**Background**

Machine builders need an AC servo motor to drive single axes such as feed screws and indexing tables. Many of these axes end in a gearbox, so oil splashes the shaft. The position must be known at power-up, because a homing run costs time. The maker produces motors and drive components on its own lines.

**Goals**

- 1.5 kW: 7.16 N m continuously at 2000 r/min, 21.5 N m for acceleration, 3000 r/min at most.
- Absolute position at power-up, including turns made while switched off. At least one million counts a turn.
- Rotor inertia of 13 to 20 kg cm², to suit heavy tables.
- 980 N across the shaft's end and 490 N along it. At 980 N and 2000 r/min the bearings shall have a rated life of 12,000 hours.
- 20,000 motors a year, at a factory cost of at most 180 euros.

**Constraints**

- The existing 200 V class amplifier gives 9.4 A continuously and 29 A at peak. It also supplies 5 V and a backup cell for the position sensor.
- Mounting face: 130 mm square, pilot 110 h7 and 3 mm high, four M8 screws on a 145 mm circle.
- Shaft: 24 h6, 50 mm usable, ending 55 mm ahead of the face.
- Existing cables: a four-pin power plug of shell size 18 and a ten-pin signal plug.
- At most 165 mm behind the mounting face, and at most 8.5 kg.
- IP67, except where the shaft passes; there, splashed oil must stay out.
- Air of 0 to 40 °C in service, without forced cooling, on a painted metal plate of 250 x 250 x 12 mm. Storage from -15 to 70 °C.
- Hand wiring is scarce: the winding's wires can't be joined to each other one by one.
- The maker's tools cut electrical sheet no thinner than 0.35 mm.

---

**What the amplifier and the load leave me**

7.16 N m from 9.4 A needs 0.76 N m per ampere. The peak, 21.5 N m from 29 A, needs 0.74. More turns help the torque but raise the back EMF at 3000 r/min, so the turns are bounded from both sides.

The other hard case is 980 N at the shaft's end, 55 mm ahead of the face. It sets the front bearing and the shaft.

**Inertia fixes the rotor's diameter**

Inertia grows with nearly the fourth power of diameter. With a core 50 mm long, a rotor 80 mm over its magnets has about 9.9 (core) + 3.8 (magnets) + 1.1 (balance rings) + 1.3 (shaft and the rest) = 16 kg cm². At 74 mm it would have about 12, and at 86 mm about 21; both miss the window.

The torque then asks for a shear in the air gap of 7.16 / (2π x 0.0405² x 0.05) = 14 kPa, and 42 kPa at peak. That is moderate for a closed motor with neodymium magnets.

**Twelve coils, each on its own tooth**

A full-pitch distributed winding for ten poles needs 30 slots. Its coils span three slots, about 26 mm at the bore, and cross each other outside the stack, which costs length and copper. I choose twelve teeth and ten poles: each coil goes round one 11.5 mm tooth, and its ends stand about 10 mm out of the stack.

Each coil has 53 turns of 0.8 mm wire. A phase has two branches of two coils, so each coil carries 4.7 A. I estimate 0.79 N m per ampere with hot magnets: 7.4 N m at 9.4 A, and about 22.6 N m at 29 A after some saturation. The back EMF at 3000 r/min is 0.79 / √3 x 314 = 143 V between lines, or about 160 V with cold magnets.

The magnets sit in two rows, 3 degrees apart. Twelve teeth and ten poles cog 60 times a turn, so 3 degrees is half a period and the two rows oppose each other. Plain arcs do this; skewed magnets would cost more.

The winder wraps each wire end on a pin, and one ring-shaped circuit board joins all 24 pins. This answers the shortage of hand wiring.

**Getting the heat out without a fan**

A turn is about 155 mm long, so a hot coil has 0.39 ohm, and twelve lose 12 x 4.7² x 0.39 = 103 W. The stator's iron sees 167 Hz at 2000 r/min. Eddy loss goes with the square of the sheet's thickness, so 0.35 mm has half that of 0.5 mm. I use 143 sheets of M270-35A there. The rotor's flux hardly changes, so cheaper 0.5 mm M400-50A does for its 100 sheets.

Filled epoxy round the coils carries heat into the frame. I estimate 121 °C in the winding, inside class F's 155 °C, and 116 °C under the shaft seal's lip. Nitrile is good for about 100 °C, so the O-rings, gaskets and shaft seal are fluororubber.

**A shrink fit that heat lets go**

The frame is shrunk on the stator by 0.1 mm. At 100 °C, aluminium outgrows steel by about 80 K x 10⁻⁵ x 120 mm = 0.096 mm, and the grip is nearly gone. So the resin also bonds stack to frame and beds four keys cast inside it. At -15 °C the fit tightens to 0.14 mm: 0.14 / 120 x 71,000 = 83 MPa on average, against a yield of about 160. The flats, 3.4 to 3.8 mm thick between heavier lobes, can see more.

The housing is A380 aluminium. Its main castings weigh about 1.3 kg; in iron they would add some 2 kg and take the motor from 7.3 kg past its limit.

**Shaft end and bearings**

The bearings' middles lie 17 and 95 mm behind the face. The front one carries 980 x 150 / 78 = 1.88 kN, the rear one 0.90 kN. An ordinary 30 x 62 x 16 bearing with 19.5 kN capacity gives about 9,200 hours. The high-capacity kind has 23.3 kN: (23.3 / 1.88)³ x 10⁶ / (60 x 2000) = about 15,800 hours.

The front bearing takes thrust both ways. A collar and a circlip hold its inner ring; a lip in the bracket and a steel retainer clamp its outer ring. The 20 x 47 x 14 rear bearing slides under a wave washer's 90 N, so the shaft can grow.

The C45 shaft is weakest at the root of its usable end: 980 N x 50 mm / 1,357 mm³ = 36 MPa in bending. Peak torque adds 7.9 MPa in shear. A ground fillet of 0.5 mm joins the end to its shoulder, and a hub's chamfer clears it. An undercut for the grinding wheel would take the last 2 mm of the 50, and the shoulder can't move back to make up for it, as a hub against it would then rub on the seal cover.

**An encoder on its own bearings**

A disc fixed to the motor's shaft, read from the housing, is the cheap way. But the disc lies some 100 mm behind the fixed bearing, and the housing outgrows the shaft by about 0.08 mm there. The optical gap is 0.25 mm within 0.05, so that loses.

Instead the disc's hub runs in two small bearings in the encoder's own housing and rides on a stub of the shaft. A leaf spring stops the housing from turning and yields along the axis. A glass disc with 1,024 lines gives the angle. A ring magnet lets the board count turns on the amplifier's cell.

**Made 20,000 times a year**

Seven housing parts are die cast; only seats, joint faces, grooves and holes are machined. Each bracket's bearing seat is bored in one chucking with the 124 mm register that centres it on the frame. Casting asks for draft and even walls, so the lobes and flange corners are cored. The laminations, leaf spring and balance rings are stamped, and the tooth insulators moulded. Shaft and hub are turned and ground. Bearings, seals, magnets, connectors and the encoder's optics are bought.

**Leads and joints against water**

Three leads of 1.5 mm² run from the ring board through a window in the rear bracket to the power receptacle. The earth lead ends on a bare, milled land in that window. A short pigtail joins the signal receptacle to the encoder board. O-rings close the round joints, flat gaskets the connectors, and a lip seal the shaft, its spring toward the oil.

**Assembly and service**

The wound stator drops into the heated frame and is potted; the frame's lips are then turned true to the stator's bore. The rear bracket follows. The rotor goes in with the front bracket and seal cover already on it. Connectors and encoder come last, and a test stand writes the encoder's angle to the magnets.

The shaft seal can be changed with the bearing still clamped, as the retainer has its own screws. A changed encoder needs phasing again.

**Against the brief**

- Torque and speed: to be tested; estimated 7.4 and 22.6 N m.
- Inertia: met, 16 kg cm² in a window of 13 to 20.
- Bearing life of 12,000 hours at 980 N: met by calculation, about 15,800 hours in front and, with some 12.7 kN capacity against 0.90 kN, 23,000 at the rear. Full thrust at the same time shortens it, and 20,000 hours needs 900 N or less. The grease's life needs an endurance test.
- Shaft load: met; 980 N gives 36 MPa in bending, x 2.5 for the fillet's notch = 90, and 27 x 5 = 135 MPa at the circlip's groove, where ground C45 stands some 200 in rotating bending. 490 N toward the rear puts about 123 N on each of the retainer's four M4 screws, or 14 MPa; even class 4.6 yields only at 240.
- Absolute position and a million counts: to be tested; each line must be divided by about a thousand, and the board's chips, the turn sensor among them, are yet to be chosen.
- Amplifier: to be tested together with the torque; the encoder's draw on the 5 V and the cell must be summed once its chips are chosen.
- Mounting and plugs: met; flange 130 mm, pilot 110 h7 x 3 mm, four 9 mm holes on 145 mm, a four-pin receptacle of shell size 18 and a ten-pin one.
- Shaft: met; 24 h6, ending 55 mm ahead of the face, and all 50 mm are usable by a hub whose bore has a chamfer of at least 0.5 mm.
- Length 146.5 mm and mass 7.3 kg: met, against 165 mm and 8.5 kg.
- IP67 and oil: to be tested.
- Continuous duty at 40 °C: missed by the encoder's plugs and sockets, otherwise to be tested. They stand in air of about 105 °C and are rated to 85 °C, so pairs rated for 125 °C must replace them before release, which may change the board's layout. On an unpainted plate the encoder's overheat trip would limit full load.
- Storage: not shown for the frame's fit at -15 °C. The flats' peak stress at the tightest fit must be computed, and their wall thickened if it nears the yield; the rest is to be tested.
- Wiring and sheet limits: met; one board joins the 24 pins, and no sheet is thinner than 0.35 mm.
- Cost: not costed; prices at 20,000 a year have still to be added up against the 180 euros. Die casting, plain magnets, the cheaper rotor sheet and the ring board serve it.

The winding has no sensor of its own; the amplifier's overload trip and the encoder's temperature guard it. There is no brake, so nothing holds a loaded shaft without power. A feed screw or other axis that its load can turn must not run without a spring-applied brake of its own, sized for that load; the motor's four-pin plug has no contact free to release one inside. The model still has the encoder's plugs and sockets rated to 85 °C, and it has no brake.

design.py (build123d, millimetres) builds the pieces and their assembly, and ends with product, the parts list, where each made piece names the folder of its shop programs. Its other words: bodies: what moves as one, the first standing still; joins: how the copies of a body hold; joints: a tree, each at 0 in the pose drawn; flexible: thin and springy; cables: drawn only; order: each copy with the way it comes from, and how far; show: about six seconds of the product at work; stands: false if it is held, hung or bolted down; mounted: what a wall, door or bench holds; in_place: wound, tied or threaded where it sits; carries: the load of its use; yearly: how many are made in a year; spec: the ratings, loads, sizes and flows of such a product; drives: what moves each axis; tools: tool points with their payload; tolerances: datums, sizes and fits that matter, by piece. Part 1 of 3:

FILE: design.py
"""AC servo motor on the 130 frame: 1.5 kW, 7.16 N m at 2000 r/min, with oil seal and absolute encoder.

Pieces on the axis are drawn with z along the shaft and y up. A depth is measured back from the mounting face.
"""

import math

from build123d import *


# Shop allowances
STOCK = 0.5  # on cast faces that are machined
DRAFT = 1  # outside faces of die castings
CORE_DRAFT = 3
FIT = 0.04  # play of a spigot on its diameter
CLOSE_FIT = 0.01  # the same where it lines up bearings
LEAD_IN = 0.5
BREAK = 0.3
PITCH = {3: 0.5, 4: 0.7, 5: 0.8}
CLEARANCE = {3: 3.4, 4: 4.5, 5: 5.5}
POINT_ANGLE = 140  # of the drills
RUN_OUT = 2.5  # pitches of drilled hole under a thread

# Mounting face: flange 130, pilot 110 h7, four M8 on a circle of 145
FLANGE = 130
FLANGE_CORNERS = 165
FLANGE_T = 12
PILOT_D = 110
PILOT_H = 3
MOUNT_CIRCLE = 145
MOUNT_HOLE = 9
DIAGONAL = 45
AXIS_HEIGHT = FLANGE / 2

# Body: front bracket, frame and rear bracket share one outline
BODY = 127.5
FLAT = 83  # width of each side
RELIEF_R = 14
EDGE_R = 1.5
FRAME_DEPTH = 21
FRAME_L = 49
FRAME_DRAFT = 0.6
REAR_DEPTH = FRAME_DEPTH + FRAME_L
REAR_SQUARE = 24.5
REAR_L = 38.5  # with its round end
REAR_ROUND_D = 125
GROOVE_FROM, GROOVE_KNEE, GROOVE_TO, GROOVE_DEEP = 22.5, 26, 29.5, 4
TIE_CIRCLE = 136
TIE_ANGLE = 60
TIE_THREAD, TIE_CORE_D = 13.5, 4
NOTCH_W = 13.5
NOTCH_DEEP = 8
NOTCH_WALL = 2.2
LOBE_CORE_AT, LOBE_CORE_D = (-35.5, 57.5), 6  # thins the frame's lobes that have no screw, and lies closed between the joint faces
SCREW_CORE_AT, SCREW_CORE_D, SCREW_CORE_DEEP = (37.4, 53.2), 4, 12  # the same for its other lobes, where the stator's shoulder thickens them
LOBE_WALL, LOBE_LAND, LOBE_POCKET_R = 2.3, 1.7, 1.8  # round the brackets' pockets, which the frame's ends close
FLANGE_CORE_AT, FLANGE_CORE_D, FLANGE_CORE_DEEP = (60.2, 44.8), 5, 7  # a dimple behind the flange on each side of a bolt, clear of its M8 washer
REGISTER_D, FRAME_RING_BORE = 124, 121  # each bracket centres on a lip of the frame, and an O-ring seals it there
LIP_L, LIP_GROOVE_AT, REAR_LIP_L = 8, 4.5, 4
RIB, RIB_END = 3.5, 12
LABEL_L, LABEL_W, LABEL_T, LABEL_DEPTH, LABEL_UP = 29, 25, 0.1, 48, 1.5

# Seal cover
RECESS_D = 90
RECESS_DEPTH = 5
COVER_D = 88
COVER_T = PILOT_H + RECESS_DEPTH
COVER_CIRCLE = 76
COVER_SEAT = 2.5  # under its screws' heads
COVER_THREAD, COVER_BOSS_D, COVER_BOSS_END = 8.5, 9, 18.5  # in the front bracket
WASHER_ID, WASHER_OD, WASHER_T, SPOT_FACE_D = 4.2, 8, 1, 8.5  # sealing rings DIN 7603, sunk under the heads
COVER_NOTCH = 10.5
POCKET_IN, POCKET_OUT, POCKET_DEEP, POCKET_R, POCKET_DRAFT = 26, 40.5, 3, 3, 15
COVER_RIB, COVER_SPOKE, COVER_EDGE_R = 4.5, 20.5, 0.6
COVER_SPIGOT_D, COVER_SPIGOT_L = 54, 3.5
SEAL_ID, SEAL_OD, SEAL_W = 30, 45, 7
SEAL_STOP_D = 42
CORD = 1.5  # of the O-rings
CORD_ROOM_W, CORD_ROOM_DEEP = 2, 1.15
COVER_RING_BORE = 83  # the O-ring lies outside the screws

# Bearings 6206 and 6204: shields that don't rub, and clearance C3 for the tight, hot inner rings
FRONT_BORE, FRONT_RING, FRONT_OD, FRONT_W = 30, 40.4, 62, 16
REAR_BORE, REAR_RING, REAR_OD, REAR_W = 20, 28.6, 47, 14
FRONT_BEARING_SIZES, REAR_BEARING_SIZES = (FRONT_BORE, FRONT_RING, FRONT_OD, FRONT_W), (REAR_BORE, REAR_RING, REAR_OD, REAR_W)
FRONT_BEARING_DEPTH = 9
REAR_BEARING_DEPTH = 88
JOURNAL_TIGHT = 0.01  # k5
BALL_PLAY = 0.02
CREEP_RING_DEEP = 1.2  # the rear outer ring slides, and an O-ring in its seat keeps it from creeping round
NIP = 0.25  # the retainer stops short of the hub, so that it clamps the front bearing
HUB_WALL = 4.5
RETAINER_T, RETAINER_OD, RETAINER_RECESS, RETAINER_RECESS_D = 5, 74, 2, 62.2
RETAINER_CIRCLE, RETAINER_BOSS_D, RETAINER_SINK_D, RETAINER_SINK = 72, 8.4, 8.2, 2.5  # its own four screws lie under the seal cover
SPRING_PIN_D, SPRING_PIN_L, SPRING_PIN_ANGLE, SPRING_PIN_HOLE = 2, 10, 22.5, 2.6  # ISO 8752; it clocks the retainer to the bracket
WAVE_OD, WAVE_ID, WAVE_T, WAVE_H = 46.6, 39.2, 0.6, 2.2  # 3.94 high when free, 90 N as fitted
CLIP_T, CLIP_GROOVE, CLIP_SLOT = 1.5, 28.6, 1.6  # DIN 471
HUB_END = FRONT_BEARING_DEPTH + FRONT_W - RETAINER_RECESS - NIP
REAR_FLOOR = REAR_BEARING_DEPTH + REAR_W + WAVE_H - REAR_DEPTH

# Stator: 0.79 N m an ampere at the shaft, with hot magnets
TEETH = 12
TURNS, WIRE_D = 53, 0.8
SHEET = 0.35
SHEETS = 143
STACK = SHEETS * SHEET
STACK_DEPTH = 31
STATOR_OD = 120 - FIT
STATOR_BORE = 82
SHRINK_FIT = 0.1
STATOR_SHOULDER_D, STATOR_KEY_D, STATOR_KEY_PLAY = 116.4, 4.4, 1  # four keys in the frame clock the stator; bedded in its resin, they hold it when heat eases the shrink fit
TOOTH_W = 11.5
TOOTH_TIP, TOOTH_ROOT = 42.2, 53.5  # from the axis; the slots have round bottoms, so that the yoke keeps its full depth between the teeth
SLOT_MOUTH = 2.8
TOOTH_MIDDLE = (TOOTH_TIP + TOOTH_ROOT) / 2
LINER_T, LINER_R, LINER_OVER = 0.25, 0.2, 2.5  # it stands out of the stack at both ends
LINER_TO, WEDGE_FROM, WEDGE_R = 9.6, 6.3, 2  # from the tooth's middle: the wedge laps each lip of the liner
INSULATOR_D, INSULATOR_T, INSULATOR_PLAY, INSULATOR_DRAFT = 114.4, 2, 0.05, 0.5
SADDLE_H, SADDLE_R, SADDLE_WALL = 3.5, 1, 1.6
INNER_CHEEK_W, INNER_CHEEK_H, OUTER_CHEEK_W, OUTER_CHEEK_H, OUTER_CHEEK_T = 19.8, 8.5, 26, 12, 1.6
PEG_CIRCLE, PEG_ANGLES, PEG_D, PEG_L, PEG_PLAY = 112, (60, -60), 2.4, 3, 0.3  # into the stack
RING_PEG_ANGLES, RING_PEG_D, RING_PEG_HOLE = (60, 150, 300), 2, 2.2  # uneven, so that the ring goes on one way only
TERMINAL_AT, TERMINAL_APART, TERMINAL_D, TERMINAL_L, TERMINAL_SUNK, TERMINAL_TIGHT = 55.2, 10, 1.2, 10, 3.5, 0.01  # the pin's knurl holds it for winding, and the resin after that
TERMINAL_BOSS_D, TERMINAL_BOSS_H, WIRE_NOTCH = 3.2, 8, 3.8
COIL_GAP = SLOT_MOUTH  # between neighbours: the winding needle's lane; wire and enamel fill 64 % of a coil
RESIN_BORE, RESIN_OD, RESIN_FRONT, RESIN_STEP, RESIN_STEP_D, RESIN_COVER = STATOR_BORE + 0.2, 117, 18, 3, 89, 2.4
BOARD_T = 1.6
RING_OD, RING_ID = 115, 66
RING_DEPTH = STACK_DEPTH + STACK + OUTER_CHEEK_H
TERMINAL_HOLE, LEAD_HOLE, LEAD_D = 1.5, 1.8, 2.4
LEAD_HOLES = [(12, 36), (18, 36), (24, 36)]  # U, V, W

# Rotor: 10 poles in two staggered rows
POLES = 10
ROTOR_D = 80
CORE_SHEET, CORE_SHEETS = 0.5, 100
CORE_L = CORE_SHEETS * CORE_SHEET
MAGNET_T, MAGNET_ARC, MAGNET_GLUE = 3.5, 30, 0.05
MAGNET_L = CORE_L / 2 - 0.2
STAGGER = 3  # half a cogging period
CORE_D = ROTOR_D - 2 * MAGNET_T
NIB_W, NIB_H = 3.6, 0.8
CORE_HOLES, CORE_HOLE_D, CORE_HOLE_CIRCLE = 5, 6, 52
CORE_BORE = 34
CORE_TIGHT = 0.08  # over the knurl
KEY_ANGLE, KEY_W, KEY_DEEP, KEY_PLAY = 90, 4, 1.5, 0.1  # a tab of each sheet runs in the keyway; the rear pack is turned over, which staggers it
BALANCE_D, BALANCE_T = 78, 2
WRAP_T = 0.3

# Shaft: end 24 h6 x 50
SHAFT_D = 24
SHAFT_OUT = 55
SHAFT_USABLE = 50
SHAFT_CHAMFER = 1
CENTRE_D, CENTRE_MOUTH, CENTRE_DEEP = 2, 4.25, 5  # DIN 332 A 2
LAND_PLAY = 0.02  # the front bearing passes over the seal's land
COLLAR_D = 39
REAR_COLLAR_D = 26
TAIL_D, TAIL_DEPTH = 16, 105
STUB_D, STUB_DEPTH = 6, 118
DOWEL_D, DOWEL_L, DOWEL_SUNK, DOWEL_TIGHT, DOWEL_PLAY = 2.5, 6, 4, 0.02, 0.05  # ISO 2338
DRIVE_PIN_DEPTH = 108  # in line with the keyway, so that it clocks the encoder to the magnets
UNDERCUT_W, UNDERCUT_DEEP = 2, 0.3  # for the grinding wheel
ROOT_R = 0.5  # ground fillet at the root of the shaft's end, where an undercut would cost usable length

# Power inlet: receptacle of shell size 18 (MIL-DTL-5015), flange 35, holes 27 apart
POWER_X, POWER_DEPTH = 13.5, 71.5
GASKET_T, GASKET_FITTED, GASKET_PLAY = 1, 0.8, 0.5
PLINTH_TOP = 70  # from the axis
PLINTH_W, PLINTH_TAIL_W, PLINTH_L = 61, 31, 38
WINDOW_W, WINDOW_FROM, WINDOW_TO = 24, 4, 31.5
LEAD_WAY_FROM = 8  # below its ledge the window starts behind the seat of the frame's O-ring
FOOT_SCREWS_APART, FOOT_SCREWS_AT = 51, (7, 19.5)  # the front holes end behind that seat too
FOOT_T, FOOT_TAIL_W = 4, 36
GASKET_W, GASKET_L, GASKET_R = 31, 35, 5.5  # under the block
GASKET_LAND, PLINTH_POCKET_DEEP, PLINTH_POCKET_W = 2.5, 7, 6.5
BLOCK, BLOCK_H, BLOCK_DRAFT = 38, 19.5, 2
BLOCK_BORE, BLOCK_FLOOR = 31.5, 3.5
POWER_FLANGE, POWER_FLANGE_T, POWER_HOLES = 35, 3.2, 27
POWER_BARREL_D, POWER_BARREL_H = 28.6, 19
POWER_BACK_D, POWER_CUPS, POWER_PINS_APART, POWER_KEY = 25.4, 6, 6.4, 180
CAP_D, CAP_H, CAP_RIM_D, CAP_T, CAP_TIGHT = 30.5, 15, 34, 2, 0.08
CAP_BEAD_D, CAP_BEAD_H = 31.5, 1.5
LEDGE_TOP, LEDGE_W, EARTH_X, EARTH_BACK, EARTH_LAND_L = 65.5, 10, -6.5, 25.5, 16  # the earth point: a bare, milled land in the window
BOSS_D, BOSS_TOP = 8, 28.5  # bosses and ribs in the rear bracket
M3_THREAD, POST_THREAD, PAD_THREAD = 7, 6, 6
POWER_BASE = PLINTH_TOP + BLOCK_H + GASKET_FITTED

# Encoder: it runs on two bearings of its own, rides on the shaft's stub, and a leaf spring keeps it from turning
ENCODER_DEPTH = REAR_DEPTH + REAR_L
OVERALL = 146.5
SEAT_ID, SEAT_D, REAR_OPENING = 67, 96, 30  # the rear bracket is faced between the first two
STAND_CIRCLE, STAND_D, STAND_H = 56, 7, 4  # two stands on the bracket and two feet of the encoder take the leaf's eyes
LEAF_T, LEAF_ID, LEAF_OD, LEAF_ARM_W, LEAF_ROOT, LEAF_ROOT_W, LEAF_LEAD, LEAF_R = 0.4, 30, 45, 2, 12, 5, 24, 0.7
BASE_FROM, BASE_T, NOSE_D, NOSE_L, NOSE_BORE, GATE_PAD_W = 5.1, 3, 24, 3, 17, 16  # heights from the feet
SHROUD_ID, SHROUD_OD = 44, 49
POST_CIRCLE, POST_ANGLE, POST_D, POST_H = 51, 30, 7, 15
BOARD_DOWEL_ANGLES, BOARD_DOWEL_BOSS_D, BOARD_SLOT_L = (65, -65), 5.5, 3.2
SPINDLE_D, SPINDLE_RING, SPINDLE_OD, SPINDLE_W = 10, 12.9, 19, 5  # bearings 6800
SPINDLE_BEARING_SIZES = SPINDLE_D, SPINDLE_RING, SPINDLE_OD, SPINDLE_W
SPINDLE_TIGHT, SPINDLE_GLUE = 0.005, 0.02
SPINDLE_WAVE_OD, SPINDLE_WAVE_ID, SPINDLE_WAVE_T, SPINDLE_WAVE_H = 18.6, 15.3, 0.25, 1  # 1.9 high when free, 25 N as fitted
SPINDLE_CLIP_T, SPINDLE_CLIP_GROOVE, SPINDLE_CLIP_SLOT = 1, 9.6, 1.1  # DIN 471
OPTICAL_GAP, SHIM_T, SHIM_OD, SHIM_ID = 0.25, 0.3, 18.8, 16.5  # the shim is picked so that disc and mask stand this far apart, within 0.05
TRACK_R = 16
LAMP_D, LAMP_H, LAMP_FLANGE_D, LAMP_FLANGE_T, LAMP_TAB = 4.7, 5.6, 5.6, 0.4, 1  # TO-18
LAMP_HOLE, LAMP_BOSS_D, LAMP_SLOT, LAMP_SUNK = 4.8, 8.5, 6, 0.5
DISC_D, DISC_T, DISC_PLAY = 40, 1, 0.2  # room to centre its tracks
HUB_D, HUB_FLANGE_D, HUB_FLANGE_T, HUB_SHOULDER_D, HUB_SHOULDER, HUB_WEB, HUB_NOSE, HUB_END_PLAY = 16, 24, 1.5, 12.6, 0.5, 3, 1.8, 0.5
TURN_MAGNET_OD, TURN_MAGNET_ID, TURN_MAGNET_T = 12, 6, 2
ARRAY_W, ARRAY_T, MASK_W, MASK_T = 5, 1, 4, 0.5
ENCODER_BOARD_D, BOARD_HOLE = 59, 3.2
SOCKET_PITCH, SOCKET_W, SOCKET_H, PLUG_TOP = 1.25, 4.25, 4.05, 7.3  # JST GH
SIGNAL_SOCKET_AT, LAMP_SOCKET_AT = (0, -16), (22, 0)
CAN_D, CAN_WALL, CAN_FOOT_D, CAN_FOOT_T, CAN_CIRCLE, CAN_EAR_R = 74, 3, 76, 3, 84, 5
CAN_RING_BORE = 70
PAD_W, PAD_TOP = 24, 41.5
SIGNAL_DEPTH, SIGNAL_FLANGE, SIGNAL_FLANGE_T, SIGNAL_HOLES, SIGNAL_HOLE_D, SIGNAL_BACK = 132, 22, 2, 16, 13, 8
LEAF_DEPTH = ENCODER_DEPTH + STAND_H
FEET_DEPTH = LEAF_DEPTH + LEAF_T
BOARD_DEPTH = FEET_DEPTH + POST_H
LAMP_DEPTH = FEET_DEPTH + BASE_FROM + LAMP_SUNK
DISC_DEPTH = BOARD_DEPTH - ARRAY_T - MASK_T - OPTICAL_GAP - DISC_T
SPINDLE_TO = DISC_DEPTH - HUB_FLANGE_T - HUB_SHOULDER
SPINDLE_FROM = SPINDLE_TO - 2 * SPINDLE_W - SPINDLE_WAVE_H
CAN_L = OVERALL - ENCODER_DEPTH
SIGNAL_BASE = PAD_TOP + GASKET_FITTED

# Shipping guards on the shaft
SLEEVE_T, SLEEVE_FROM, SLEEVE_L, SLEEVE_WRAP, SLEEVE_R = 0.3, 7, 58, 354, SHAFT_D / 2 - 0.01  # the band pulls it tight
BAND_AT, BAND_W, BAND_T, BAND_STRETCH = 31, 2, 1.8, 0.048

MIN_Z = (Align.CENTER, Align.CENTER, Align.MIN)
MAX_Z = (Align.CENTER, Align.CENTER, Align.MAX)


def tan(degrees):
    return math.tan(math.radians(degrees))


def polar(radius, angle):
    return radius * math.cos(math.radians(angle)), radius * math.sin(math.radians(angle))


def bolt_circle(diameter, count, start):
    return [polar(diameter / 2, start + k * 360 / count) for k in range(count)]


def square_of(side):
    return [(x * side / 2, y * side / 2) for x, y in ((1, 1), (-1, 1), (-1, -1), (1, -1))]


def quartered(*places):
    """The places, and their copies at each quarter turn."""
    return [p for x, y in places for p in ((x, y), (-y, x), (-x, -y), (y, -x))]


def section(points):
    """A half section to revolve about z, from corners (r, z) or (r, z, fillet)."""
    corners = [p for k, p in enumerate(points) if p[:2] != points[k - 1][:2]]
    with BuildSketch() as half:
        with BuildLine():
            Polyline(*[p[:2] for p in corners], close=True)
        make_face()
        for r, z, radius in (p for p in corners if len(p) == 3):
            fillet(half.vertices().sort_by_distance((r, z, 0))[0], radius)
    return Plane.XZ * half.sketch


def sunk(sketch, level, depth, draft, floor_r=0):
    """The sketch drawn down from this level, narrowing by its draft."""
    with BuildPart() as prism:
        extrude(sketch, amount=depth, taper=draft)
        if floor_r:
            fillet(prism.edges().group_by(Axis.Z)[-1], floor_r)
        mirror(about=Plane.XY.offset(level / 2), mode=Mode.REPLACE)
    return prism.part


def tube(outside, inside, length):
    with BuildPart() as piece:
        Cylinder(outside / 2, length, align=MIN_Z)
        Hole(inside / 2)
    return piece.part


def blind_hole(diameter, depth, drill, drilled):
    """A tapped or reamed hole down from z = 0, with the drilled hole under it."""
    r, core = diameter / 2, drill / 2
    with BuildPart() as hole:
        revolve(section([(0, 0), (r, 0), (r, -depth), (core, -depth), (core, -drilled), (0, -drilled - core / tan(POINT_ANGLE / 2))]), Axis.Z)
    return hole.part


def tapped_hole(size, depth):
    return blind_hole(size, depth, size - PITCH[size], depth + RUN_OUT * PITCH[size])


def core_pin(diameter, depth, draft=2):
    """A cored hole down from z = 0."""
    with BuildPart() as pin:
        Cone(diameter / 2 - depth * tan(draft), diameter / 2, depth, align=MAX_Z)
    return pin.part


def o_ring_groove(bore, z):
    """A groove in a flat face, from the level z up."""
    inner, outer = bore / 2, bore / 2 + CORD_ROOM_W
    with BuildPart() as groove:
        revolve(section([(inner, z), (outer, z), (outer, z + CORD_ROOM_DEEP), (inner, z + CORD_ROOM_DEEP)]), Axis.Z)
    return groove.part


def facing(places, z, up=True):
    """Places on the level z, for holes that go down into the piece or, from below, up."""
    return [Location((x, y, z), (0 if up else 180, 0, 0)) for x, y in places]


MOUNT_HOLES = bolt_circle(MOUNT_CIRCLE, 4, DIAGONAL)
TIE_HOLES = bolt_circle(TIE_CIRCLE, 4, TIE_ANGLE)
COVER_HOLES = bolt_circle(COVER_CIRCLE, 4, DIAGONAL)
RETAINER_HOLES = bolt_circle(RETAINER_CIRCLE, 4, 0)
SPRING_PIN_AT = polar(RETAINER_CIRCLE / 2, SPRING_PIN_ANGLE)
STAND_HOLES = FEET_HOLES = bolt_circle(STAND_CIRCLE, 2, DIAGONAL + 90)  # the stands as seen from the front, the feet from behind: they lie crosswise
BOARD_DOWELS = [polar(POST_CIRCLE / 2, a) for a in BOARD_DOWEL_ANGLES]
POST_HOLES = bolt_circle(POST_CIRCLE, 3, POST_ANGLE)
CAN_HOLES = bolt_circle(CAN_CIRCLE, 4, DIAGONAL)
STATOR_KEYS = bolt_circle(STATOR_SHOULDER_D, 4, 0)
PEG_HOLES = [polar(PEG_CIRCLE / 2, a) for a in PEG_ANGLES]
LOBE_CORES, SCREW_CORES, FLANGE_CORES = quartered(LOBE_CORE_AT), quartered(SCREW_CORE_AT), quartered(FLANGE_CORE_AT, FLANGE_CORE_AT[::-1])
FOOT_HOLES = [(side * FOOT_SCREWS_APART / 2, back) for back in FOOT_SCREWS_AT for side in (-1, 1)]  # from the plinth's front edge
TOOTH_ANGLES = [k * 360 / TEETH for k in range(TEETH)]
POLE_ANGLES = [k * 360 / POLES for k in range(POLES)]
TERMINALS = [polar(math.hypot(TERMINAL_AT, TERMINAL_APART / 2), a + side * math.degrees(math.atan2(TERMINAL_APART / 2, TERMINAL_AT))) for a in TOOTH_ANGLES for side in (-1, 1)]
RING_PEGS = [polar(TERMINAL_AT, a) for a in RING_PEG_ANGLES]
RING_PEG_HOLES = [(x, -y) for x, y in RING_PEGS]  # the rear insulator is turned over


def body_outline(grooves=False):
    """The square body, its corners relieved for the mounting bolts."""
    with BuildSketch() as outline:
        Rectangle(BODY, BODY)
        with Locations(*square_of(FLAT + BODY)):
            RectangleRounded(BODY, BODY, RELIEF_R, mode=Mode.SUBTRACT)
        fillet([v for v in outline.vertices() if max(abs(v.X), abs(v.Y)) > BODY / 2 - 0.01], EDGE_R)
        if grooves:
            side, floor = BODY / 2, BODY / 2 - GROOVE_DEEP
            with BuildSketch(mode=Mode.PRIVATE) as groove:
                Polygon((side + GROOVE_DEEP, 2 * GROOVE_FROM - GROOVE_KNEE), (side + GROOVE_DEEP, GROOVE_TO), (floor, GROOVE_TO), (floor, GROOVE_KNEE), align=None)
                fillet(groove.vertices().group_by(Axis.X)[0], 1)
                mirror(about=Plane.XZ)
            with PolarLocations(0, 4):
                add(groove.sketch, mode=Mode.SUBTRACT)
    return outline.sketch


def lobe_pockets():
    """One in each lobe that has no screw: outside the O-ring, and clear of the frame's grooves."""
    near, far = GROOVE_TO + LOBE_LAND, FLAT / 2 - LOBE_WALL
    with BuildSketch() as pockets:
        with BuildSketch(mode=Mode.PRIVATE) as pocket:
            with Locations((BODY / 2 - LOBE_WALL, near)):
                Rectangle(BODY / 4, far - near, align=(Align.MAX, Align.MIN))
            Circle(REGISTER_D / 2 + LOBE_LAND, mode=Mode.SUBTRACT)
            fillet(pocket.vertices(), LOBE_POCKET_R)
        with PolarLocations(0, 4):
            add(pocket.sketch)
    return pockets.sketch


# ---------------------------------------------------------------- front bracket (origin: the mounting face)

# Turned faces as (r, z), each from its free end on
FRONT_FACE = [(RECESS_D / 2 + BREAK, PILOT_H), (PILOT_D / 2 - LEAD_IN, PILOT_H), (PILOT_D / 2, PILOT_H - LEAD_IN), (PILOT_D / 2, 0), (FLANGE_CORNERS / 2 + 1, 0)]
FRONT_RECESS = [
    FRONT_FACE[0], (RECESS_D / 2, PILOT_H - BREAK), (RECESS_D / 2, -RECESS_DEPTH),
    (COVER_SPIGOT_D / 2 + BREAK, -RECESS_DEPTH), (COVER_SPIGOT_D / 2, -RECESS_DEPTH - BREAK), (COVER_SPIGOT_D / 2, -FRONT_BEARING_DEPTH),
]
FRONT_MOUTH = [  # a long lead-in for the O-ring, then the bore that centres it
    (REGISTER_D / 2 + LEAD_IN, -FRAME_DEPTH), (REGISTER_D / 2, 2.5 * LEAD_IN - FRAME_DEPTH), (REGISTER_D / 2, LIP_L + 0.5 - FRAME_DEPTH), (REGISTER_D / 2 - 2, LIP_L + 0.5 - FRAME_DEPTH),
]
FRONT_SEAT = [(FRONT_OD / 2 + LEAD_IN, -HUB_END), (FRONT_OD / 2, LEAD_IN - HUB_END), (FRONT_OD / 2, -FRONT_BEARING_DEPTH), FRONT_RECESS[-1]]
FRONT_HUB_R = (COVER_CIRCLE + COVER_BOSS_D) / 2 + 2  # takes in the bosses
FRONT_WALL = 3  # behind the mounting face


def front_bracket_pockets():
    """What thins the lobes and the flange's corners from behind."""
    with BuildPart() as pockets:
        extrude(Plane.XY.offset(-FRAME_DEPTH - STOCK) * lobe_pockets(), amount=FRAME_DEPTH + STOCK - FRONT_WALL, taper=2)
        with Locations(*facing(FLANGE_CORES, -FLANGE_T, up=False)):
            add(core_pin(FLANGE_CORE_D, FLANGE_CORE_DEEP, CORE_DRAFT))
    return pockets.part


def front_bracket_casting():
    """Parted at the flange's back."""
    top, end, web = PILOT_H + STOCK, -HUB_END - STOCK, -FRONT_BEARING_DEPTH - STOCK
    hub, rim, joint = FRONT_OD / 2 + HUB_WALL, REGISTER_D / 2 - STOCK, -FRAME_DEPTH - STOCK
    with BuildPart() as casting:
        with BuildSketch(Plane.XY.offset(-FLANGE_T)) as flange:
            Rectangle(FLANGE, FLANGE)
            Circle(FLANGE_CORNERS / 2, mode=Mode.INTERSECT)
            fillet(flange.vertices(), 3)
        extrude(amount=FLANGE_T + STOCK, taper=DRAFT)
        add(sunk(body_outline(), -FLANGE_T, FRAME_DEPTH - FLANGE_T + STOCK, DRAFT))
        pilot = PILOT_D / 2 + STOCK
        revolve(section([(0, top), (pilot, top), (pilot + 0.2, STOCK, 0.8), (pilot + 2, STOCK), (FRONT_HUB_R, end), (0, end)]), Axis.Z)
        # recess and bearing seat
        recess, lip, seat = RECESS_D / 2 - STOCK, COVER_SPIGOT_D / 2 - STOCK, FRONT_OD / 2 - STOCK
        revolve(section([(0, top), (recess, top), (recess - 0.4, STOCK - RECESS_DEPTH, 1), (lip, STOCK - RECESS_DEPTH), (lip - 0.3, web), (seat - 0.6, web, 1), (seat, end), (0, end)]), Axis.Z, mode=Mode.SUBTRACT)
        # the room for the coil ends, less bosses and ribs
        with BuildPart(mode=Mode.SUBTRACT):
            revolve(section([(rim, end), (rim, joint), (rim - 0.5, -FRONT_WALL, 2), (recess + 4, -FRONT_WALL, 2), (recess + 3.6, web, 2), (hub + 0.6, web, 2), (hub, end)]), Axis.Z)
            for places, diameter, z in (
                (COVER_HOLES, COVER_BOSS_D, -COVER_BOSS_END), (RETAINER_HOLES, RETAINER_BOSS_D, end), ([SPRING_PIN_AT], SPRING_PIN_HOLE + 4, end),
                (TIE_HOLES, NOTCH_W + 1.5 * NOTCH_WALL, -NOTCH_DEEP - NOTCH_WALL),
            ):
                with Locations(*facing(places, z, up=False)):
                    Cone(diameter / 2 - z * tan(2), diameter / 2, -z, align=MAX_Z, mode=Mode.SUBTRACT)
            with BuildSketch(mode=Mode.PRIVATE) as rib:
                Rectangle(FLANGE, RIB + 1)
            with PolarLocations(0, 2, angular_range=180):
                add(sunk(rib.sketch, 0, RIB_END, 2, 1), mode=Mode.SUBTRACT)
        # notches for the frame screws
        with BuildSketch(mode=Mode.PRIVATE) as notch:
            with Locations((TIE_HOLES[0][0], TIE_HOLES[0][1] + NOTCH_W / 2)):
                SlotCenterToCenter(NOTCH_W, NOTCH_W, rotation=90)
        with PolarLocations(0, 4):
            add(sunk(notch.sketch, STOCK, NOTCH_DEEP + STOCK, CORE_DRAFT, 1), mode=Mode.SUBTRACT)
        with Locations(*facing(MOUNT_HOLES, STOCK)):
            add(core_pin(MOUNT_HOLE - BREAK, FLANGE_T + STOCK, 1.5), mode=Mode.SUBTRACT)
        add(front_bracket_pockets(), mode=Mode.SUBTRACT)
        with Locations(*facing(TIE_HOLES, joint, up=False)):
            add(core_pin(CLEARANCE[5] - BREAK, -NOTCH_DEEP - joint), mode=Mode.SUBTRACT)
        with Locations(*facing(RETAINER_HOLES, end, up=False)):
            add(core_pin(CLEARANCE[4] - STOCK, 12), mode=Mode.SUBTRACT)
        with Locations(*facing(COVER_HOLES, STOCK - RECESS_DEPTH)):
            add(core_pin(3, COVER_THREAD), mode=Mode.SUBTRACT)
    return casting.part


def make_front_bracket():
    with BuildPart() as bracket:
        add(front_bracket_casting())
        back = [(FRONT_FACE[-1][0], -FRAME_DEPTH), *FRONT_MOUTH, (FRONT_HUB_R, FRONT_MOUTH[-1][1]), (FRONT_HUB_R, -HUB_END)]
        revolve(section(FRONT_FACE + back + FRONT_SEAT + FRONT_RECESS[::-1]), Axis.Z, mode=Mode.INTERSECT)
        add(o_ring_groove(COVER_RING_BORE, -RECESS_DEPTH - CORD_ROOM_DEEP), mode=Mode.SUBTRACT)
        for places, diameter in ((MOUNT_HOLES, MOUNT_HOLE), (TIE_HOLES, CLEARANCE[5]), ([SPRING_PIN_AT], SPRING_PIN_HOLE)):
            with Locations(*places):
                Hole(diameter / 2)
        with Locations(*facing(RETAINER_HOLES, -RECESS_DEPTH)):
            CounterBoreHole(CLEARANCE[4] / 2, RETAINER_SINK_D / 2, RETAINER_SINK)
        with Locations(*facing(COVER_HOLES, -RECESS_DEPTH)):
            add(tapped_hole(4, COVER_THREAD), mode=Mode.SUBTRACT)
    return bracket.part


# ---------------------------------------------------------------- seal cover (origin: its seat)

SEAL_SEAT = COVER_T - SEAL_W
COVER_BACK = [
    (SEAL_STOP_D / 2, -COVER_SPIGOT_L), ((COVER_SPIGOT_D - FIT) / 2 - LEAD_IN, -COVER_SPIGOT_L), ((COVER_SPIGOT_D - FIT) / 2, LEAD_IN - COVER_SPIGOT_L),
    ((COVER_SPIGOT_D - FIT) / 2, 0), (COVER_D / 2 + 2, 0),
]
COVER_BORE = [(SEAL_OD / 2 + BREAK, COVER_T), (SEAL_OD / 2, COVER_T - 2.5 * BREAK), (SEAL_OD / 2, SEAL_SEAT), (SEAL_STOP_D / 2, SEAL_SEAT), COVER_BACK[0]]


def seal_cover_casting():
    """Parted at its back; the ribbed face stays as cast."""
    rim = COVER_D / 2 - (COVER_SEAT + STOCK) * tan(DRAFT)
    with BuildPart() as casting:
        with BuildSketch(Plane.XY.offset(COVER_SEAT)) as face:
            Circle(rim)
            with PolarLocations((COVER_CIRCLE + COVER_NOTCH) / 2, 4, DIAGONAL):
                SlotCenterToCenter(COVER_NOTCH, COVER_NOTCH, mode=Mode.SUBTRACT)
            fillet([v for v in face.vertices() if math.hypot(v.X, v.Y) > rim - 0.01], 2)
        extrude(amount=COVER_T - COVER_SEAT, taper=CORE_DRAFT)
        # eight pockets between four ribs and four spokes
        fillet(casting.edges().group_by(Axis.Z)[-1], COVER_EDGE_R)
        with BuildSketch(mode=Mode.PRIVATE) as pockets:
            Circle(POCKET_OUT)
            Circle(POCKET_IN, mode=Mode.SUBTRACT)
            for angle in (0, 90):
                Rectangle(COVER_D, COVER_RIB, rotation=angle, mode=Mode.SUBTRACT)
                Rectangle(COVER_D, COVER_SPOKE, rotation=angle + DIAGONAL, mode=Mode.SUBTRACT)
            fillet(pockets.vertices(), POCKET_R)
        add(sunk(pockets.sketch, COVER_T, POCKET_DEEP, POCKET_DRAFT, 1), mode=Mode.SUBTRACT)
        fillet([edge for wire in casting.faces().sort_by(Axis.Z)[-1].inner_wires() for edge in wire.edges()], COVER_EDGE_R)
        spigot, end = COVER_SPIGOT_D / 2 + STOCK, -COVER_SPIGOT_L - STOCK
        revolve(section([(0, COVER_SEAT), (rim, COVER_SEAT), (COVER_D / 2, -STOCK), (spigot + 0.2, -STOCK, 1), (spigot, end), (0, end)]), Axis.Z)
        bore, stop = SEAL_OD / 2 - STOCK, SEAL_STOP_D / 2 - STOCK
        revolve(section([(0, COVER_T), (bore, COVER_T), (bore - 0.4, SEAL_SEAT + STOCK), (stop - 0.3, SEAL_SEAT + STOCK), (stop, end), (0, end)]), Axis.Z, mode=Mode.SUBTRACT)
    return casting.part


def make_seal_cover():
    with BuildPart() as cover:
        add(seal_cover_casting())
        revolve(section(COVER_BACK + [(COVER_BACK[-1][0], COVER_T + 1), (COVER_BORE[0][0], COVER_T + 1)] + COVER_BORE), Axis.Z, mode=Mode.INTERSECT)
        with Locations(*facing(COVER_HOLES, COVER_SEAT)):
            CounterBoreHole(CLEARANCE[4] / 2, SPOT_FACE_D / 2, WASHER_T)
    return cover.part


# ---------------------------------------------------------------- frame (origin: its front face)

LOBE_R = math.hypot(BODY, FLAT) / 2 + 1
FRAME_BORE_R = (STATOR_OD - SHRINK_FIT) / 2
FRAME_SHOULDER = FRAME_DEPTH - STACK_DEPTH
LIP_R = (REGISTER_D - CLOSE_FIT) / 2
FRAME_END = -FRAME_L - REAR_LIP_L
FRAME_INSIDE_R = (STATOR_SHOULDER_D - STATOR_KEY_D) / 2 - 1  # clear of the keys
FRAME_BORE = [(FRAME_BORE_R + BREAK, FRAME_END), (FRAME_BORE_R, FRAME_END + 2 * LEAD_IN), (FRAME_BORE_R, FRAME_SHOULDER), (FRAME_INSIDE_R, FRAME_SHOULDER)]
FRAME_LIP = [(FRAME_INSIDE_R, LIP_L), (LIP_R - LEAD_IN, LIP_L), (LIP_R, LIP_L - LEAD_IN), (LIP_R, 0), (LOBE_R, 0)]
FRAME_REAR_LIP = [FRAME_BORE[0], (LIP_R - BREAK, FRAME_END), (LIP_R, FRAME_END + BREAK), (LIP_R, -FRAME_L), (LOBE_R, -FRAME_L)]
FRAME_CORES = [(LOBE_CORES, LOBE_CORE_D, FRAME_L / 2 - 2), (TIE_HOLES, TIE_CORE_D, FRAME_L / 2 + STOCK)]  # from each end


def frame_front_room():
    """The room ahead of the stator's shoulder, less the keys"""
    top, meet, front = LIP_L + STOCK, FRAME_SHOULDER - STOCK, STATOR_SHOULDER_D / 2
    with BuildPart() as room:
        revolve(section([(0, top), (front, top), (front - 0.4, meet), (0, meet)]), Axis.Z)
        with Locations(*facing(STATOR_KEYS, top)):
            Cone(STATOR_KEY_D / 2, STATOR_KEY_D / 2 - 0.5, top - meet, align=MAX_Z, mode=Mode.SUBTRACT)
    return room.part


def frame_casting():
    """Parted at its rear face; the two cores meet at the stator's shoulder."""
    top, end, meet, tip = LIP_L + STOCK, -FRAME_L - STOCK, FRAME_SHOULDER - STOCK, FRAME_END - STOCK
    with BuildPart() as casting:
        extrude(Plane.XY.offset(end) * body_outline(grooves=True), amount=FRAME_L + 2 * STOCK, taper=FRAME_DRAFT)
        lip, rear = LIP_R + BREAK, FRAME_BORE_R - BREAK
        revolve(section([(0, top), (lip, top), (lip + 0.3, STOCK), (0, STOCK)]), Axis.Z)
        revolve(section([(0, end), (lip + 0.2, end), (lip, tip), (0, tip)]), Axis.Z)
        add(frame_front_room(), mode=Mode.SUBTRACT)
        revolve(section([(0, meet), (rear - 0.5, meet), (rear, tip), (0, tip)]), Axis.Z, mode=Mode.SUBTRACT)
        for places, diameter, depth in FRAME_CORES:
            with Locations(*facing(places, STOCK), *facing(places, end, up=False)):
                add(core_pin(diameter, depth, DRAFT), mode=Mode.SUBTRACT)
        with Locations(*facing(SCREW_CORES, STOCK)):
            add(core_pin(SCREW_CORE_D, SCREW_CORE_DEEP), mode=Mode.SUBTRACT)
    return casting.part


def make_frame():
    with BuildPart() as frame:
        add(frame_casting())
        revolve(section(FRAME_LIP + FRAME_REAR_LIP[::-1] + FRAME_BORE), Axis.Z, mode=Mode.INTERSECT)
        with Locations((0, 0, LIP_GROOVE_AT - CORD_ROOM_W / 2)):
            add(tube(BODY, 2 * (LIP_R - CORD_ROOM_DEEP), CORD_ROOM_W), mode=Mode.SUBTRACT)
        with Locations(*facing(TIE_HOLES, 0), *facing(TIE_HOLES, -FRAME_L, up=False)):
            add(tapped_hole(5, TIE_THREAD), mode=Mode.SUBTRACT)
    return frame.part


# ---------------------------------------------------------------- rear bracket (origin: its front face)

STATOR_ROOM_R, STATOR_ROOM_L = STATOR_OD / 2 + 0.2, STACK_DEPTH + STACK - REAR_DEPTH + 1  # clear of the stack's end
REAR_REGISTER_L = REAR_LIP_L + CORD_ROOM_DEEP  # the O-ring lies on the end of the frame's lip
REAR_HUB_FROM = REAR_BEARING_DEPTH - REAR_DEPTH - 1
REAR_MOUTH = [
    (REGISTER_D / 2 + BREAK, 0), (REGISTER_D / 2, -BREAK), (REGISTER_D / 2, -REAR_REGISTER_L), (STATOR_ROOM_R, -REAR_REGISTER_L),
    (STATOR_ROOM_R, -STATOR_ROOM_L), (STATOR_ROOM_R - 2, -STATOR_ROOM_L),
]
REAR_SEAT = [(REAR_OD / 2 + LEAD_IN, -REAR_HUB_FROM), (REAR_OD / 2, -REAR_HUB_FROM - 2 * LEAD_IN), (REAR_OD / 2, -REAR_FLOOR), (REAR_OPENING / 2, -REAR_FLOOR), (REAR_OPENING / 2, -REAR_L)]
CREEP_RING_Z = REAR_DEPTH - REAR_BEARING_DEPTH - REAR_W / 2
STAND_TOP = -REAR_L - STAND_H
PLINTH_R = math.hypot(POWER_X + PLINTH_W / 2, PLINTH_TOP + 2) + 1
PLINTH_CAST = PLINTH_TOP + STOCK + PLINTH_L * tan(DRAFT)
REAR_LOBE_DEEP = REAR_SQUARE - 4


def rear_bracket_room():
    """All that the die's core fills, bosses and ribs apart."""
    mouth, step, rim = REGISTER_D / 2 - STOCK, STOCK - REAR_REGISTER_L, STATOR_ROOM_R - BREAK
    with BuildPart() as room:
        revolve(section([(0, STOCK), (mouth, STOCK), (mouth - 0.2, step, 0.5), (rim, step), (rim - 0.7, -REAR_FLOOR, 2), (0, -REAR_FLOOR)]), Axis.Z)
    return room.part


def plinth_slide():
    """What the slide forms: the window for the leads, a ledge in it for the earth point, and a pocket on each side between the screws."""
    inner, outer, boss = WINDOW_W / 2 + GASKET_LAND, PLINTH_W / 2 - GASKET_LAND, (FOOT_SCREWS_APART - BOSS_D) / 2
    arms = [(inner, boss, REAR_SQUARE / 2, REAR_SQUARE - 2 * GASKET_LAND), (inner, outer, sum(FOOT_SCREWS_AT) / 2, PLINTH_POCKET_W)]
    with BuildPart() as slide:
        for width, front, floor in ((WINDOW_W, WINDOW_FROM, LEDGE_TOP + STOCK), (WINDOW_W - LEDGE_W, LEAD_WAY_FROM, STATOR_ROOM_R - 10)):
            with BuildSketch(mode=Mode.PRIVATE) as window:
                with Locations(((WINDOW_W - width) / 2, (front + WINDOW_TO) / 2)):
                    RectangleRounded(width, WINDOW_TO - front, 3)
            add(sunk(window.sketch, PLINTH_CAST + 1, PLINTH_CAST + 1 - floor, 2))
        for start, end, middle, length in arms:
            with BuildSketch(mode=Mode.PRIVATE) as pockets:
                with Locations(*[(side * (start + end) / 2, middle) for side in (-1, 1)]):
                    RectangleRounded(end - start, length, 2)
            add(sunk(pockets.sketch, PLINTH_CAST + 1, PLINTH_POCKET_DEEP + 1, CORE_DRAFT, 0.8))
    return Location((POWER_X, 0, 0), (-90, 0, 0)) * slide.part


def rear_bracket_casting():
    """Parted at its front face."""
    end, hub, seat, pilot = -REAR_L - STOCK, REAR_OD / 2 + HUB_WALL, REAR_OD / 2 - STOCK, REAR_OPENING / 2 - STOCK
    with BuildPart() as casting:
        with BuildSketch(mode=Mode.PRIVATE) as square:
            add(body_outline())
            with Locations((POWER_X, PLINTH_CAST)):
                Rectangle(PLINTH_W, PLINTH_CAST - STATOR_ROOM_R, align=(Align.CENTER, Align.MAX))  # the plinth
            fillet(square.vertices().filter_by_position(Axis.Y, BODY / 2 - 0.01, PLINTH_CAST + 0.01).filter_by_position(Axis.X, POWER_X - PLINTH_W / 2 - 0.01, FLANGE), 1)
        add(sunk(square.sketch, STOCK, REAR_SQUARE + STOCK, DRAFT))
        with BuildSketch(mode=Mode.PRIVATE) as tail:
            with Locations((POWER_X, PLINTH_CAST - (REAR_SQUARE + STOCK) * tan(DRAFT))):
                Rectangle(PLINTH_TAIL_W, PLINTH_CAST - FLAT / 2, align=(Align.CENTER, Align.MAX))
        add(sunk(tail.sketch, -REAR_SQUARE, PLINTH_L - REAR_SQUARE, DRAFT))
        shoulder = -REAR_L + STOCK
        seat_land = [(SEAT_D / 2 + 1, shoulder), (SEAT_D / 2, end), (SEAT_ID / 2 + 0.5, end), (SEAT_ID / 2, shoulder), (0, shoulder)]
        revolve(section([(0, -REAR_SQUARE), (REAR_ROUND_D / 2, -REAR_SQUARE), (REAR_ROUND_D / 2 - 0.5, shoulder, 4), *seat_land]), Axis.Z)
        with Locations(*facing(STAND_HOLES, STAND_TOP - STOCK, up=False)):
            Cone(STAND_D / 2 + 0.3, STAND_D / 2, STAND_H + 2 * STOCK, align=MAX_Z)
        # the inside: bearing hub, ribs and bosses
        with BuildPart(mode=Mode.SUBTRACT):
            add(rear_bracket_room())
            revolve(section([(0, STOCK - REAR_HUB_FROM), (hub, STOCK - REAR_HUB_FROM), (hub + 0.7, -REAR_FLOOR, 1.5), (hub + 3, -REAR_FLOOR), (hub + 3, end), (0, end)]), Axis.Z, mode=Mode.SUBTRACT)
            with BuildSketch(Plane.XY.offset(-REAR_FLOOR)):
                for angle in (DIAGONAL, -DIAGONAL):
                    Rectangle(FLANGE, RIB, rotation=angle)
            extrude(amount=REAR_FLOOR - BOSS_TOP - 1, taper=CORE_DRAFT, mode=Mode.SUBTRACT)
            with Locations(*facing(CAN_HOLES, -BOSS_TOP), *facing(STAND_HOLES, -BOSS_TOP - STAND_H)):
                Cone(BOSS_D / 2 + 0.4, BOSS_D / 2, REAR_L - BOSS_TOP, align=MAX_Z, mode=Mode.SUBTRACT)
        revolve(section([(0, STOCK - REAR_HUB_FROM), (seat, STOCK - REAR_HUB_FROM), (seat - 0.7, STOCK - REAR_FLOOR, 1), (pilot - 0.3, STOCK - REAR_FLOOR), (pilot, end), (0, end)]), Axis.Z, mode=Mode.SUBTRACT)
        add(plinth_slide(), mode=Mode.SUBTRACT)
        with Locations(*facing(TIE_HOLES, STOCK)):
            add(core_pin(CLEARANCE[5] - BREAK, REAR_SQUARE + STOCK, 1.5), mode=Mode.SUBTRACT)
        add(sunk(lobe_pockets(), STOCK, REAR_LOBE_DEEP, 2), mode=Mode.SUBTRACT)
    return casting.part

def make_rear_bracket():
    ledge = Plane(origin=(POWER_X + EARTH_X, LEDGE_TOP, -EARTH_BACK), x_dir=(1, 0, 0), z_dir=(0, 1, 0))
    with BuildPart() as bracket:
        add(rear_bracket_casting())
        hub_face = [(REAR_OD / 2 + HUB_WALL + 2, -STATOR_ROOM_L), (REAR_OD / 2 + HUB_WALL + 2, -REAR_HUB_FROM)]
        back = [(REAR_OPENING / 2, STAND_TOP), (SEAT_ID / 2 - 1, STAND_TOP), (SEAT_ID / 2 - 1, -REAR_L), (PLINTH_R, -REAR_L), (PLINTH_R, 0)]
        revolve(section(back + REAR_MOUTH + hub_face + REAR_SEAT[:-1]), Axis.Z, mode=Mode.INTERSECT)
        with Locations((0, 0, CREEP_RING_Z)):
            Cylinder(REAR_OD / 2 + CREEP_RING_DEEP, CORD_ROOM_W, mode=Mode.SUBTRACT)
        split(bisect_by=Plane.XZ.offset(-PLINTH_TOP), keep=Keep.TOP)
        add(o_ring_groove(CAN_RING_BORE, -REAR_L), mode=Mode.SUBTRACT)
        with Locations(*TIE_HOLES):
            Hole(CLEARANCE[5] / 2)
        plinth = [Location((POWER_X + x, PLINTH_TOP, -back), (-90, 0, 0)) for x, back in FOOT_HOLES]
        with Locations(*facing(CAN_HOLES, -REAR_L, up=False), *facing(STAND_HOLES, STAND_TOP, up=False), *plinth):
            add(tapped_hole(3, M3_THREAD), mode=Mode.SUBTRACT)
        with BuildSketch(ledge):
            with Locations((0, -EARTH_LAND_L / 2)):
                SlotCenterToCenter(EARTH_LAND_L, LEDGE_W, rotation=90)
        extrude(amount=PLINTH_TOP - LEDGE_TOP, mode=Mode.SUBTRACT)
        with Locations(ledge):
            Cylinder(4 / 2, LEDGE_W, align=MAX_Z, mode=Mode.SUBTRACT)
    return bracket.part


# ---------------------------------------------------------------- connector block (origin: under the receptacle's axis, z up, y back)

FOOT_FRONT = REAR_DEPTH - POWER_DEPTH
GASKET_MIDDLE = FOOT_FRONT + (WINDOW_FROM + WINDOW_TO) / 2
BLOCK_FOOT_HOLES = [(x, FOOT_FRONT + back) for x, back in FOOT_HOLES]


def foot_outline():
    with BuildSketch() as foot:
        with Locations((0, FOOT_FRONT)):
            Rectangle(PLINTH_W, REAR_SQUARE, align=(Align.CENTER, Align.MIN))
            Rectangle(FOOT_TAIL_W, PLINTH_L, align=(Align.CENTER, Align.MIN))
        fillet(foot.vertices(), 2)
    return foot.sketch


def connector_block_casting():
    """Parted at its underside."""
    top = BLOCK_H + STOCK
    with BuildPart() as casting:
        extrude(Plane.XY.offset(-STOCK) * foot_outline(), amount=FOOT_T + STOCK)
        draft(casting.faces().filter_by(Plane.XY, reverse=True), Plane.XY.offset(-STOCK), BLOCK_DRAFT)
        with BuildSketch(Plane.XY.offset(-STOCK)):
            RectangleRounded(BLOCK, BLOCK, 2)
        extrude(amount=top + STOCK, taper=BLOCK_DRAFT)
        fillet([e for e in casting.edges(Select.NEW) if e.position_at(0.5).Z > FOOT_T - 0.01], 0.8)
        # the well for the solder cups, and the way down for the leads
        floor_r = BLOCK_BORE / 2 - 0.7
        revolve(section([(0, top), (BLOCK_BORE / 2, top), (floor_r, BLOCK_FLOOR, 0.8), (0, BLOCK_FLOOR)]), Axis.Z, mode=Mode.SUBTRACT)
        with BuildSketch(mode=Mode.PRIVATE) as way:
            Circle(floor_r - 2)
            split(bisect_by=Plane.XZ.offset(-FOOT_FRONT - WINDOW_FROM), keep=Keep.BOTTOM)
            fillet(way.vertices(), 2.5)
        add(sunk(way.sketch, BLOCK_FLOOR, BLOCK_FLOOR + STOCK, CORE_DRAFT), mode=Mode.SUBTRACT)
    return casting.part


def make_connector_block():
    with BuildPart() as block:
        add(connector_block_casting())
        Box(2 * PLINTH_W, 2 * PLINTH_W, BLOCK_H, align=MIN_Z, mode=Mode.INTERSECT)
        with BuildSketch():  # the gasket's bed; round it the foot bears on the plinth
            with Locations((0, GASKET_MIDDLE)):
                RectangleRounded(GASKET_W + 2 * GASKET_PLAY, GASKET_L + 2 * GASKET_PLAY, GASKET_R)
        extrude(amount=GASKET_FITTED, mode=Mode.SUBTRACT)
        with Locations(*BLOCK_FOOT_HOLES):
            Hole(CLEARANCE[3] / 2)
        with Locations(*facing(square_of(POWER_HOLES), BLOCK_H)):
            add(tapped_hole(3, M3_THREAD), mode=Mode.SUBTRACT)
    return block.part


def block_gasket_outline():
    with BuildSketch() as gasket:
        with Locations((0, GASKET_MIDDLE)):
            RectangleRounded(GASKET_W, GASKET_L, GASKET_R)
            RectangleRounded(WINDOW_W, WINDOW_TO - WINDOW_FROM, 3, mode=Mode.SUBTRACT)
    return gasket.sketch


def make_block_gasket():
    with BuildPart() as gasket:
        extrude(block_gasket_outline(), amount=GASKET_T)
    return gasket.part


# ---------------------------------------------------------------- stator

HALF_PITCH = 180 / TEETH
SLOT_PLANE = Plane(origin=(0, 0, 0), z_dir=(*polar(1, HALF_PITCH + 90), 0))
LINER_L = STACK + 2 * LINER_OVER


def stator_slot():
    """The slot between the tooth on +x and the next one, with its mouth and its round bottom."""
    lip = SLOT_MOUTH / 2 / math.cos(math.radians(HALF_PITCH))
    inside = STATOR_BORE / 2 - 3
    with BuildSketch() as slot:
        Polygon(
            (inside, inside * tan(HALF_PITCH)), (inside, inside * tan(HALF_PITCH) - lip), (TOOTH_TIP, TOOTH_TIP * tan(HALF_PITCH) - lip),
            (TOOTH_TIP, TOOTH_W / 2), (TOOTH_ROOT, TOOTH_W / 2), (TOOTH_ROOT, TOOTH_ROOT * tan(HALF_PITCH)), align=None,
        )
        mirror(about=SLOT_PLANE)
        Circle(TOOTH_ROOT, mode=Mode.INTERSECT)
    return slot.sketch


def make_stator_lamination():
    with BuildPart() as lamination:
        with BuildSketch():
            Circle(STATOR_OD / 2)
            Circle(STATOR_BORE / 2, mode=Mode.SUBTRACT)
            with PolarLocations(0, TEETH):
                add(stator_slot(), mode=Mode.SUBTRACT)
            with Locations(*PEG_HOLES):
                Circle((PEG_D + PEG_PLAY) / 2, mode=Mode.SUBTRACT)
        extrude(amount=SHEET)
    return lamination.part


def slot_room(inset, radius):
    """The slot without its mouth, drawn in by so much."""
    tip, side, root = TOOTH_TIP + inset, TOOTH_W / 2 + inset, TOOTH_ROOT - inset
    with BuildSketch() as room:
        Polygon((tip, tip * tan(HALF_PITCH)), (tip, side), (root, side), (root, root * tan(HALF_PITCH)), align=None)
        mirror(about=SLOT_PLANE)
        Circle(root, mode=Mode.INTERSECT)
        fillet(room.vertices(), radius)
    return room.sketch


def make_slot_liner():
    """One folded sheet round the whole slot. Origin: on the axis, at the liner's end."""
    near, far = TOOTH_TIP - 1, TOOTH_TIP + 1
    with BuildPart() as liner:
        with BuildSketch():
            add(slot_room(0, LINER_R + LINER_T))
            add(slot_room(LINER_T, LINER_R), mode=Mode.SUBTRACT)
            with BuildSketch(mode=Mode.SUBTRACT):
                Polygon((near, LINER_TO), (far, LINER_TO), (far, far * tan(HALF_PITCH)), (near, near * tan(HALF_PITCH)), align=None)
                mirror(about=SLOT_PLANE)
        extrude(amount=LINER_L)
    return liner.part


def make_slot_wedge():
    """A creased strip that closes the liner after winding. Origin: that of the liner."""
    inner, outer = TOOTH_TIP + LINER_T, TOOTH_TIP + 2 * LINER_T
    with BuildPart() as wedge:
        with BuildSketch() as strip:
            Polygon((inner, WEDGE_FROM), (outer, WEDGE_FROM), (outer, outer * tan(HALF_PITCH)), (inner, inner * tan(HALF_PITCH)), align=None)
            mirror(about=SLOT_PLANE)
            for x, radius in ((inner, WEDGE_R), (outer, WEDGE_R + LINER_T)):
                fillet(strip.vertices().sort_by_distance((x, x * tan(HALF_PITCH), 0))[0], radius)
        extrude(amount=LINER_L)
    return wedge.part


INNER_CHEEK_X, OUTER_CHEEK_X, SADDLE_Y = TOOTH_TIP - INSULATOR_PLAY, TOOTH_ROOT + INSULATOR_PLAY, TOOTH_W / 2 - INSULATOR_PLAY


def tooth_cap():
    """What covers the end of the tooth on +x: a saddle between two cheeks, and two bosses for terminal pins."""
    bosses = [(TERMINAL_AT, side * TERMINAL_APART / 2) for side in (-1, 1)]
    with BuildPart() as cap:
        with BuildSketch():
            with Locations((INNER_CHEEK_X, 0)):
                Rectangle(INNER_CHEEK_X / 4, INNER_CHEEK_W, align=(Align.MAX, Align.CENTER))
                Rectangle(4 * LINER_T, TOOTH_W - 1)  # thicker between the liners
            Circle(RESIN_BORE / 2 + INSULATOR_PLAY, mode=Mode.SUBTRACT)
            with PolarLocations(0, TEETH):  # the winding needle's lane runs on between the cheeks
                add(stator_slot(), mode=Mode.SUBTRACT)
        extrude(amount=INNER_CHEEK_H)
        draft(cap.faces().filter_by(Plane.XY, reverse=True), Plane.XY, INSULATOR_DRAFT)
        with BuildSketch():
            with Locations((OUTER_CHEEK_X, 0)):
                Rectangle(OUTER_CHEEK_T, OUTER_CHEEK_W, align=(Align.MIN, Align.CENTER))
        extrude(amount=OUTER_CHEEK_H, taper=INSULATOR_DRAFT)
        fillet(cap.edges().group_by(Axis.Z)[-1].filter_by(Axis.X), 4)
        with BuildSketch(mode=Mode.PRIVATE) as notches:
            with Locations(*bosses):
                Rectangle(2 * TERMINAL_BOSS_D, WIRE_NOTCH)
        add(sunk(notches.sketch, OUTER_CHEEK_H, OUTER_CHEEK_H - TERMINAL_BOSS_H, DRAFT), mode=Mode.SUBTRACT)
        with Locations(*bosses):
            Cone(TERMINAL_BOSS_D / 2, TERMINAL_BOSS_D / 2 - 0.1, TERMINAL_BOSS_H, align=MIN_Z)
        top = SADDLE_Y - SADDLE_H * tan(DRAFT)
        with BuildSketch(Plane.YZ.offset(INNER_CHEEK_X - 0.5)) as saddle:
            Polygon((-SADDLE_Y, 0), (SADDLE_Y, 0), (top, SADDLE_H), (-top, SADDLE_H), align=None)
            fillet(saddle.vertices().group_by(Axis.Y)[-1], SADDLE_R)
        extrude(amount=OUTER_CHEEK_X - INNER_CHEEK_X + 1)
        with Locations(*facing(bosses, TERMINAL_BOSS_H)):
            Cylinder((TERMINAL_D - TERMINAL_TIGHT) / 2, TERMINAL_SUNK, align=MAX_Z, mode=Mode.SUBTRACT)
    return cap.part


def saddle_pockets():
    """Under the saddles, for an even wall."""
    with BuildPart() as pockets:
        with BuildSketch():
            with PolarLocations(TOOTH_MIDDLE, TEETH):
                RectangleRounded(TOOTH_ROOT - TOOTH_TIP - 1, 2 * (SADDLE_Y - SADDLE_WALL), 1)
        extrude(amount=SADDLE_H - SADDLE_WALL, taper=2)
    return pockets.part


def peg(diameter):
    """With a long lead-in."""
    with BuildPart() as pin:
        revolve(section([(0, 0), (diameter / 2, 0), (diameter / 2, PEG_L - 1), (diameter / 2 - 0.4, PEG_L), (0, PEG_L)]), Axis.Z)
    return pin.part


def make_tooth_insulator(pockets=True):
    """One moulding covers an end of all the teeth. Origin: on the axis, at the stack's end."""
    with BuildPart() as insulator:
        with BuildSketch():
            Circle(INSULATOR_D / 2)
            Circle(OUTER_CHEEK_X, mode=Mode.SUBTRACT)
            with Locations(*STATOR_KEYS):
                Circle((STATOR_KEY_D + STATOR_KEY_PLAY) / 2, mode=Mode.SUBTRACT)
        extrude(amount=INSULATOR_T)
        with PolarLocations(0, TEETH):
            add(tooth_cap())
        with Locations(*RING_PEGS):
            Cone(TERMINAL_BOSS_D / 2, TERMINAL_BOSS_D / 2 - 0.15, OUTER_CHEEK_H, align=MIN_Z)
        with Locations(*facing(RING_PEGS, OUTER_CHEEK_H)):
            add(peg(RING_PEG_D))
        with Locations(*facing(PEG_HOLES, 0, up=False)):
            add(peg(PEG_D))
        if pockets:
            add(saddle_pockets(), mode=Mode.SUBTRACT)
    return insulator.part


def make_terminal_pin():
    """Origin: the top of its boss."""
    r, top = TERMINAL_D / 2, TERMINAL_L - TERMINAL_SUNK
    with BuildPart() as pin:
        revolve(section([(0, -TERMINAL_SUNK), (r - BREAK, -TERMINAL_SUNK), (r, LEAD_IN - TERMINAL_SUNK), (r, top - LEAD_IN), (r - BREAK, top), (0, top)]), Axis.Z)
    return pin.part
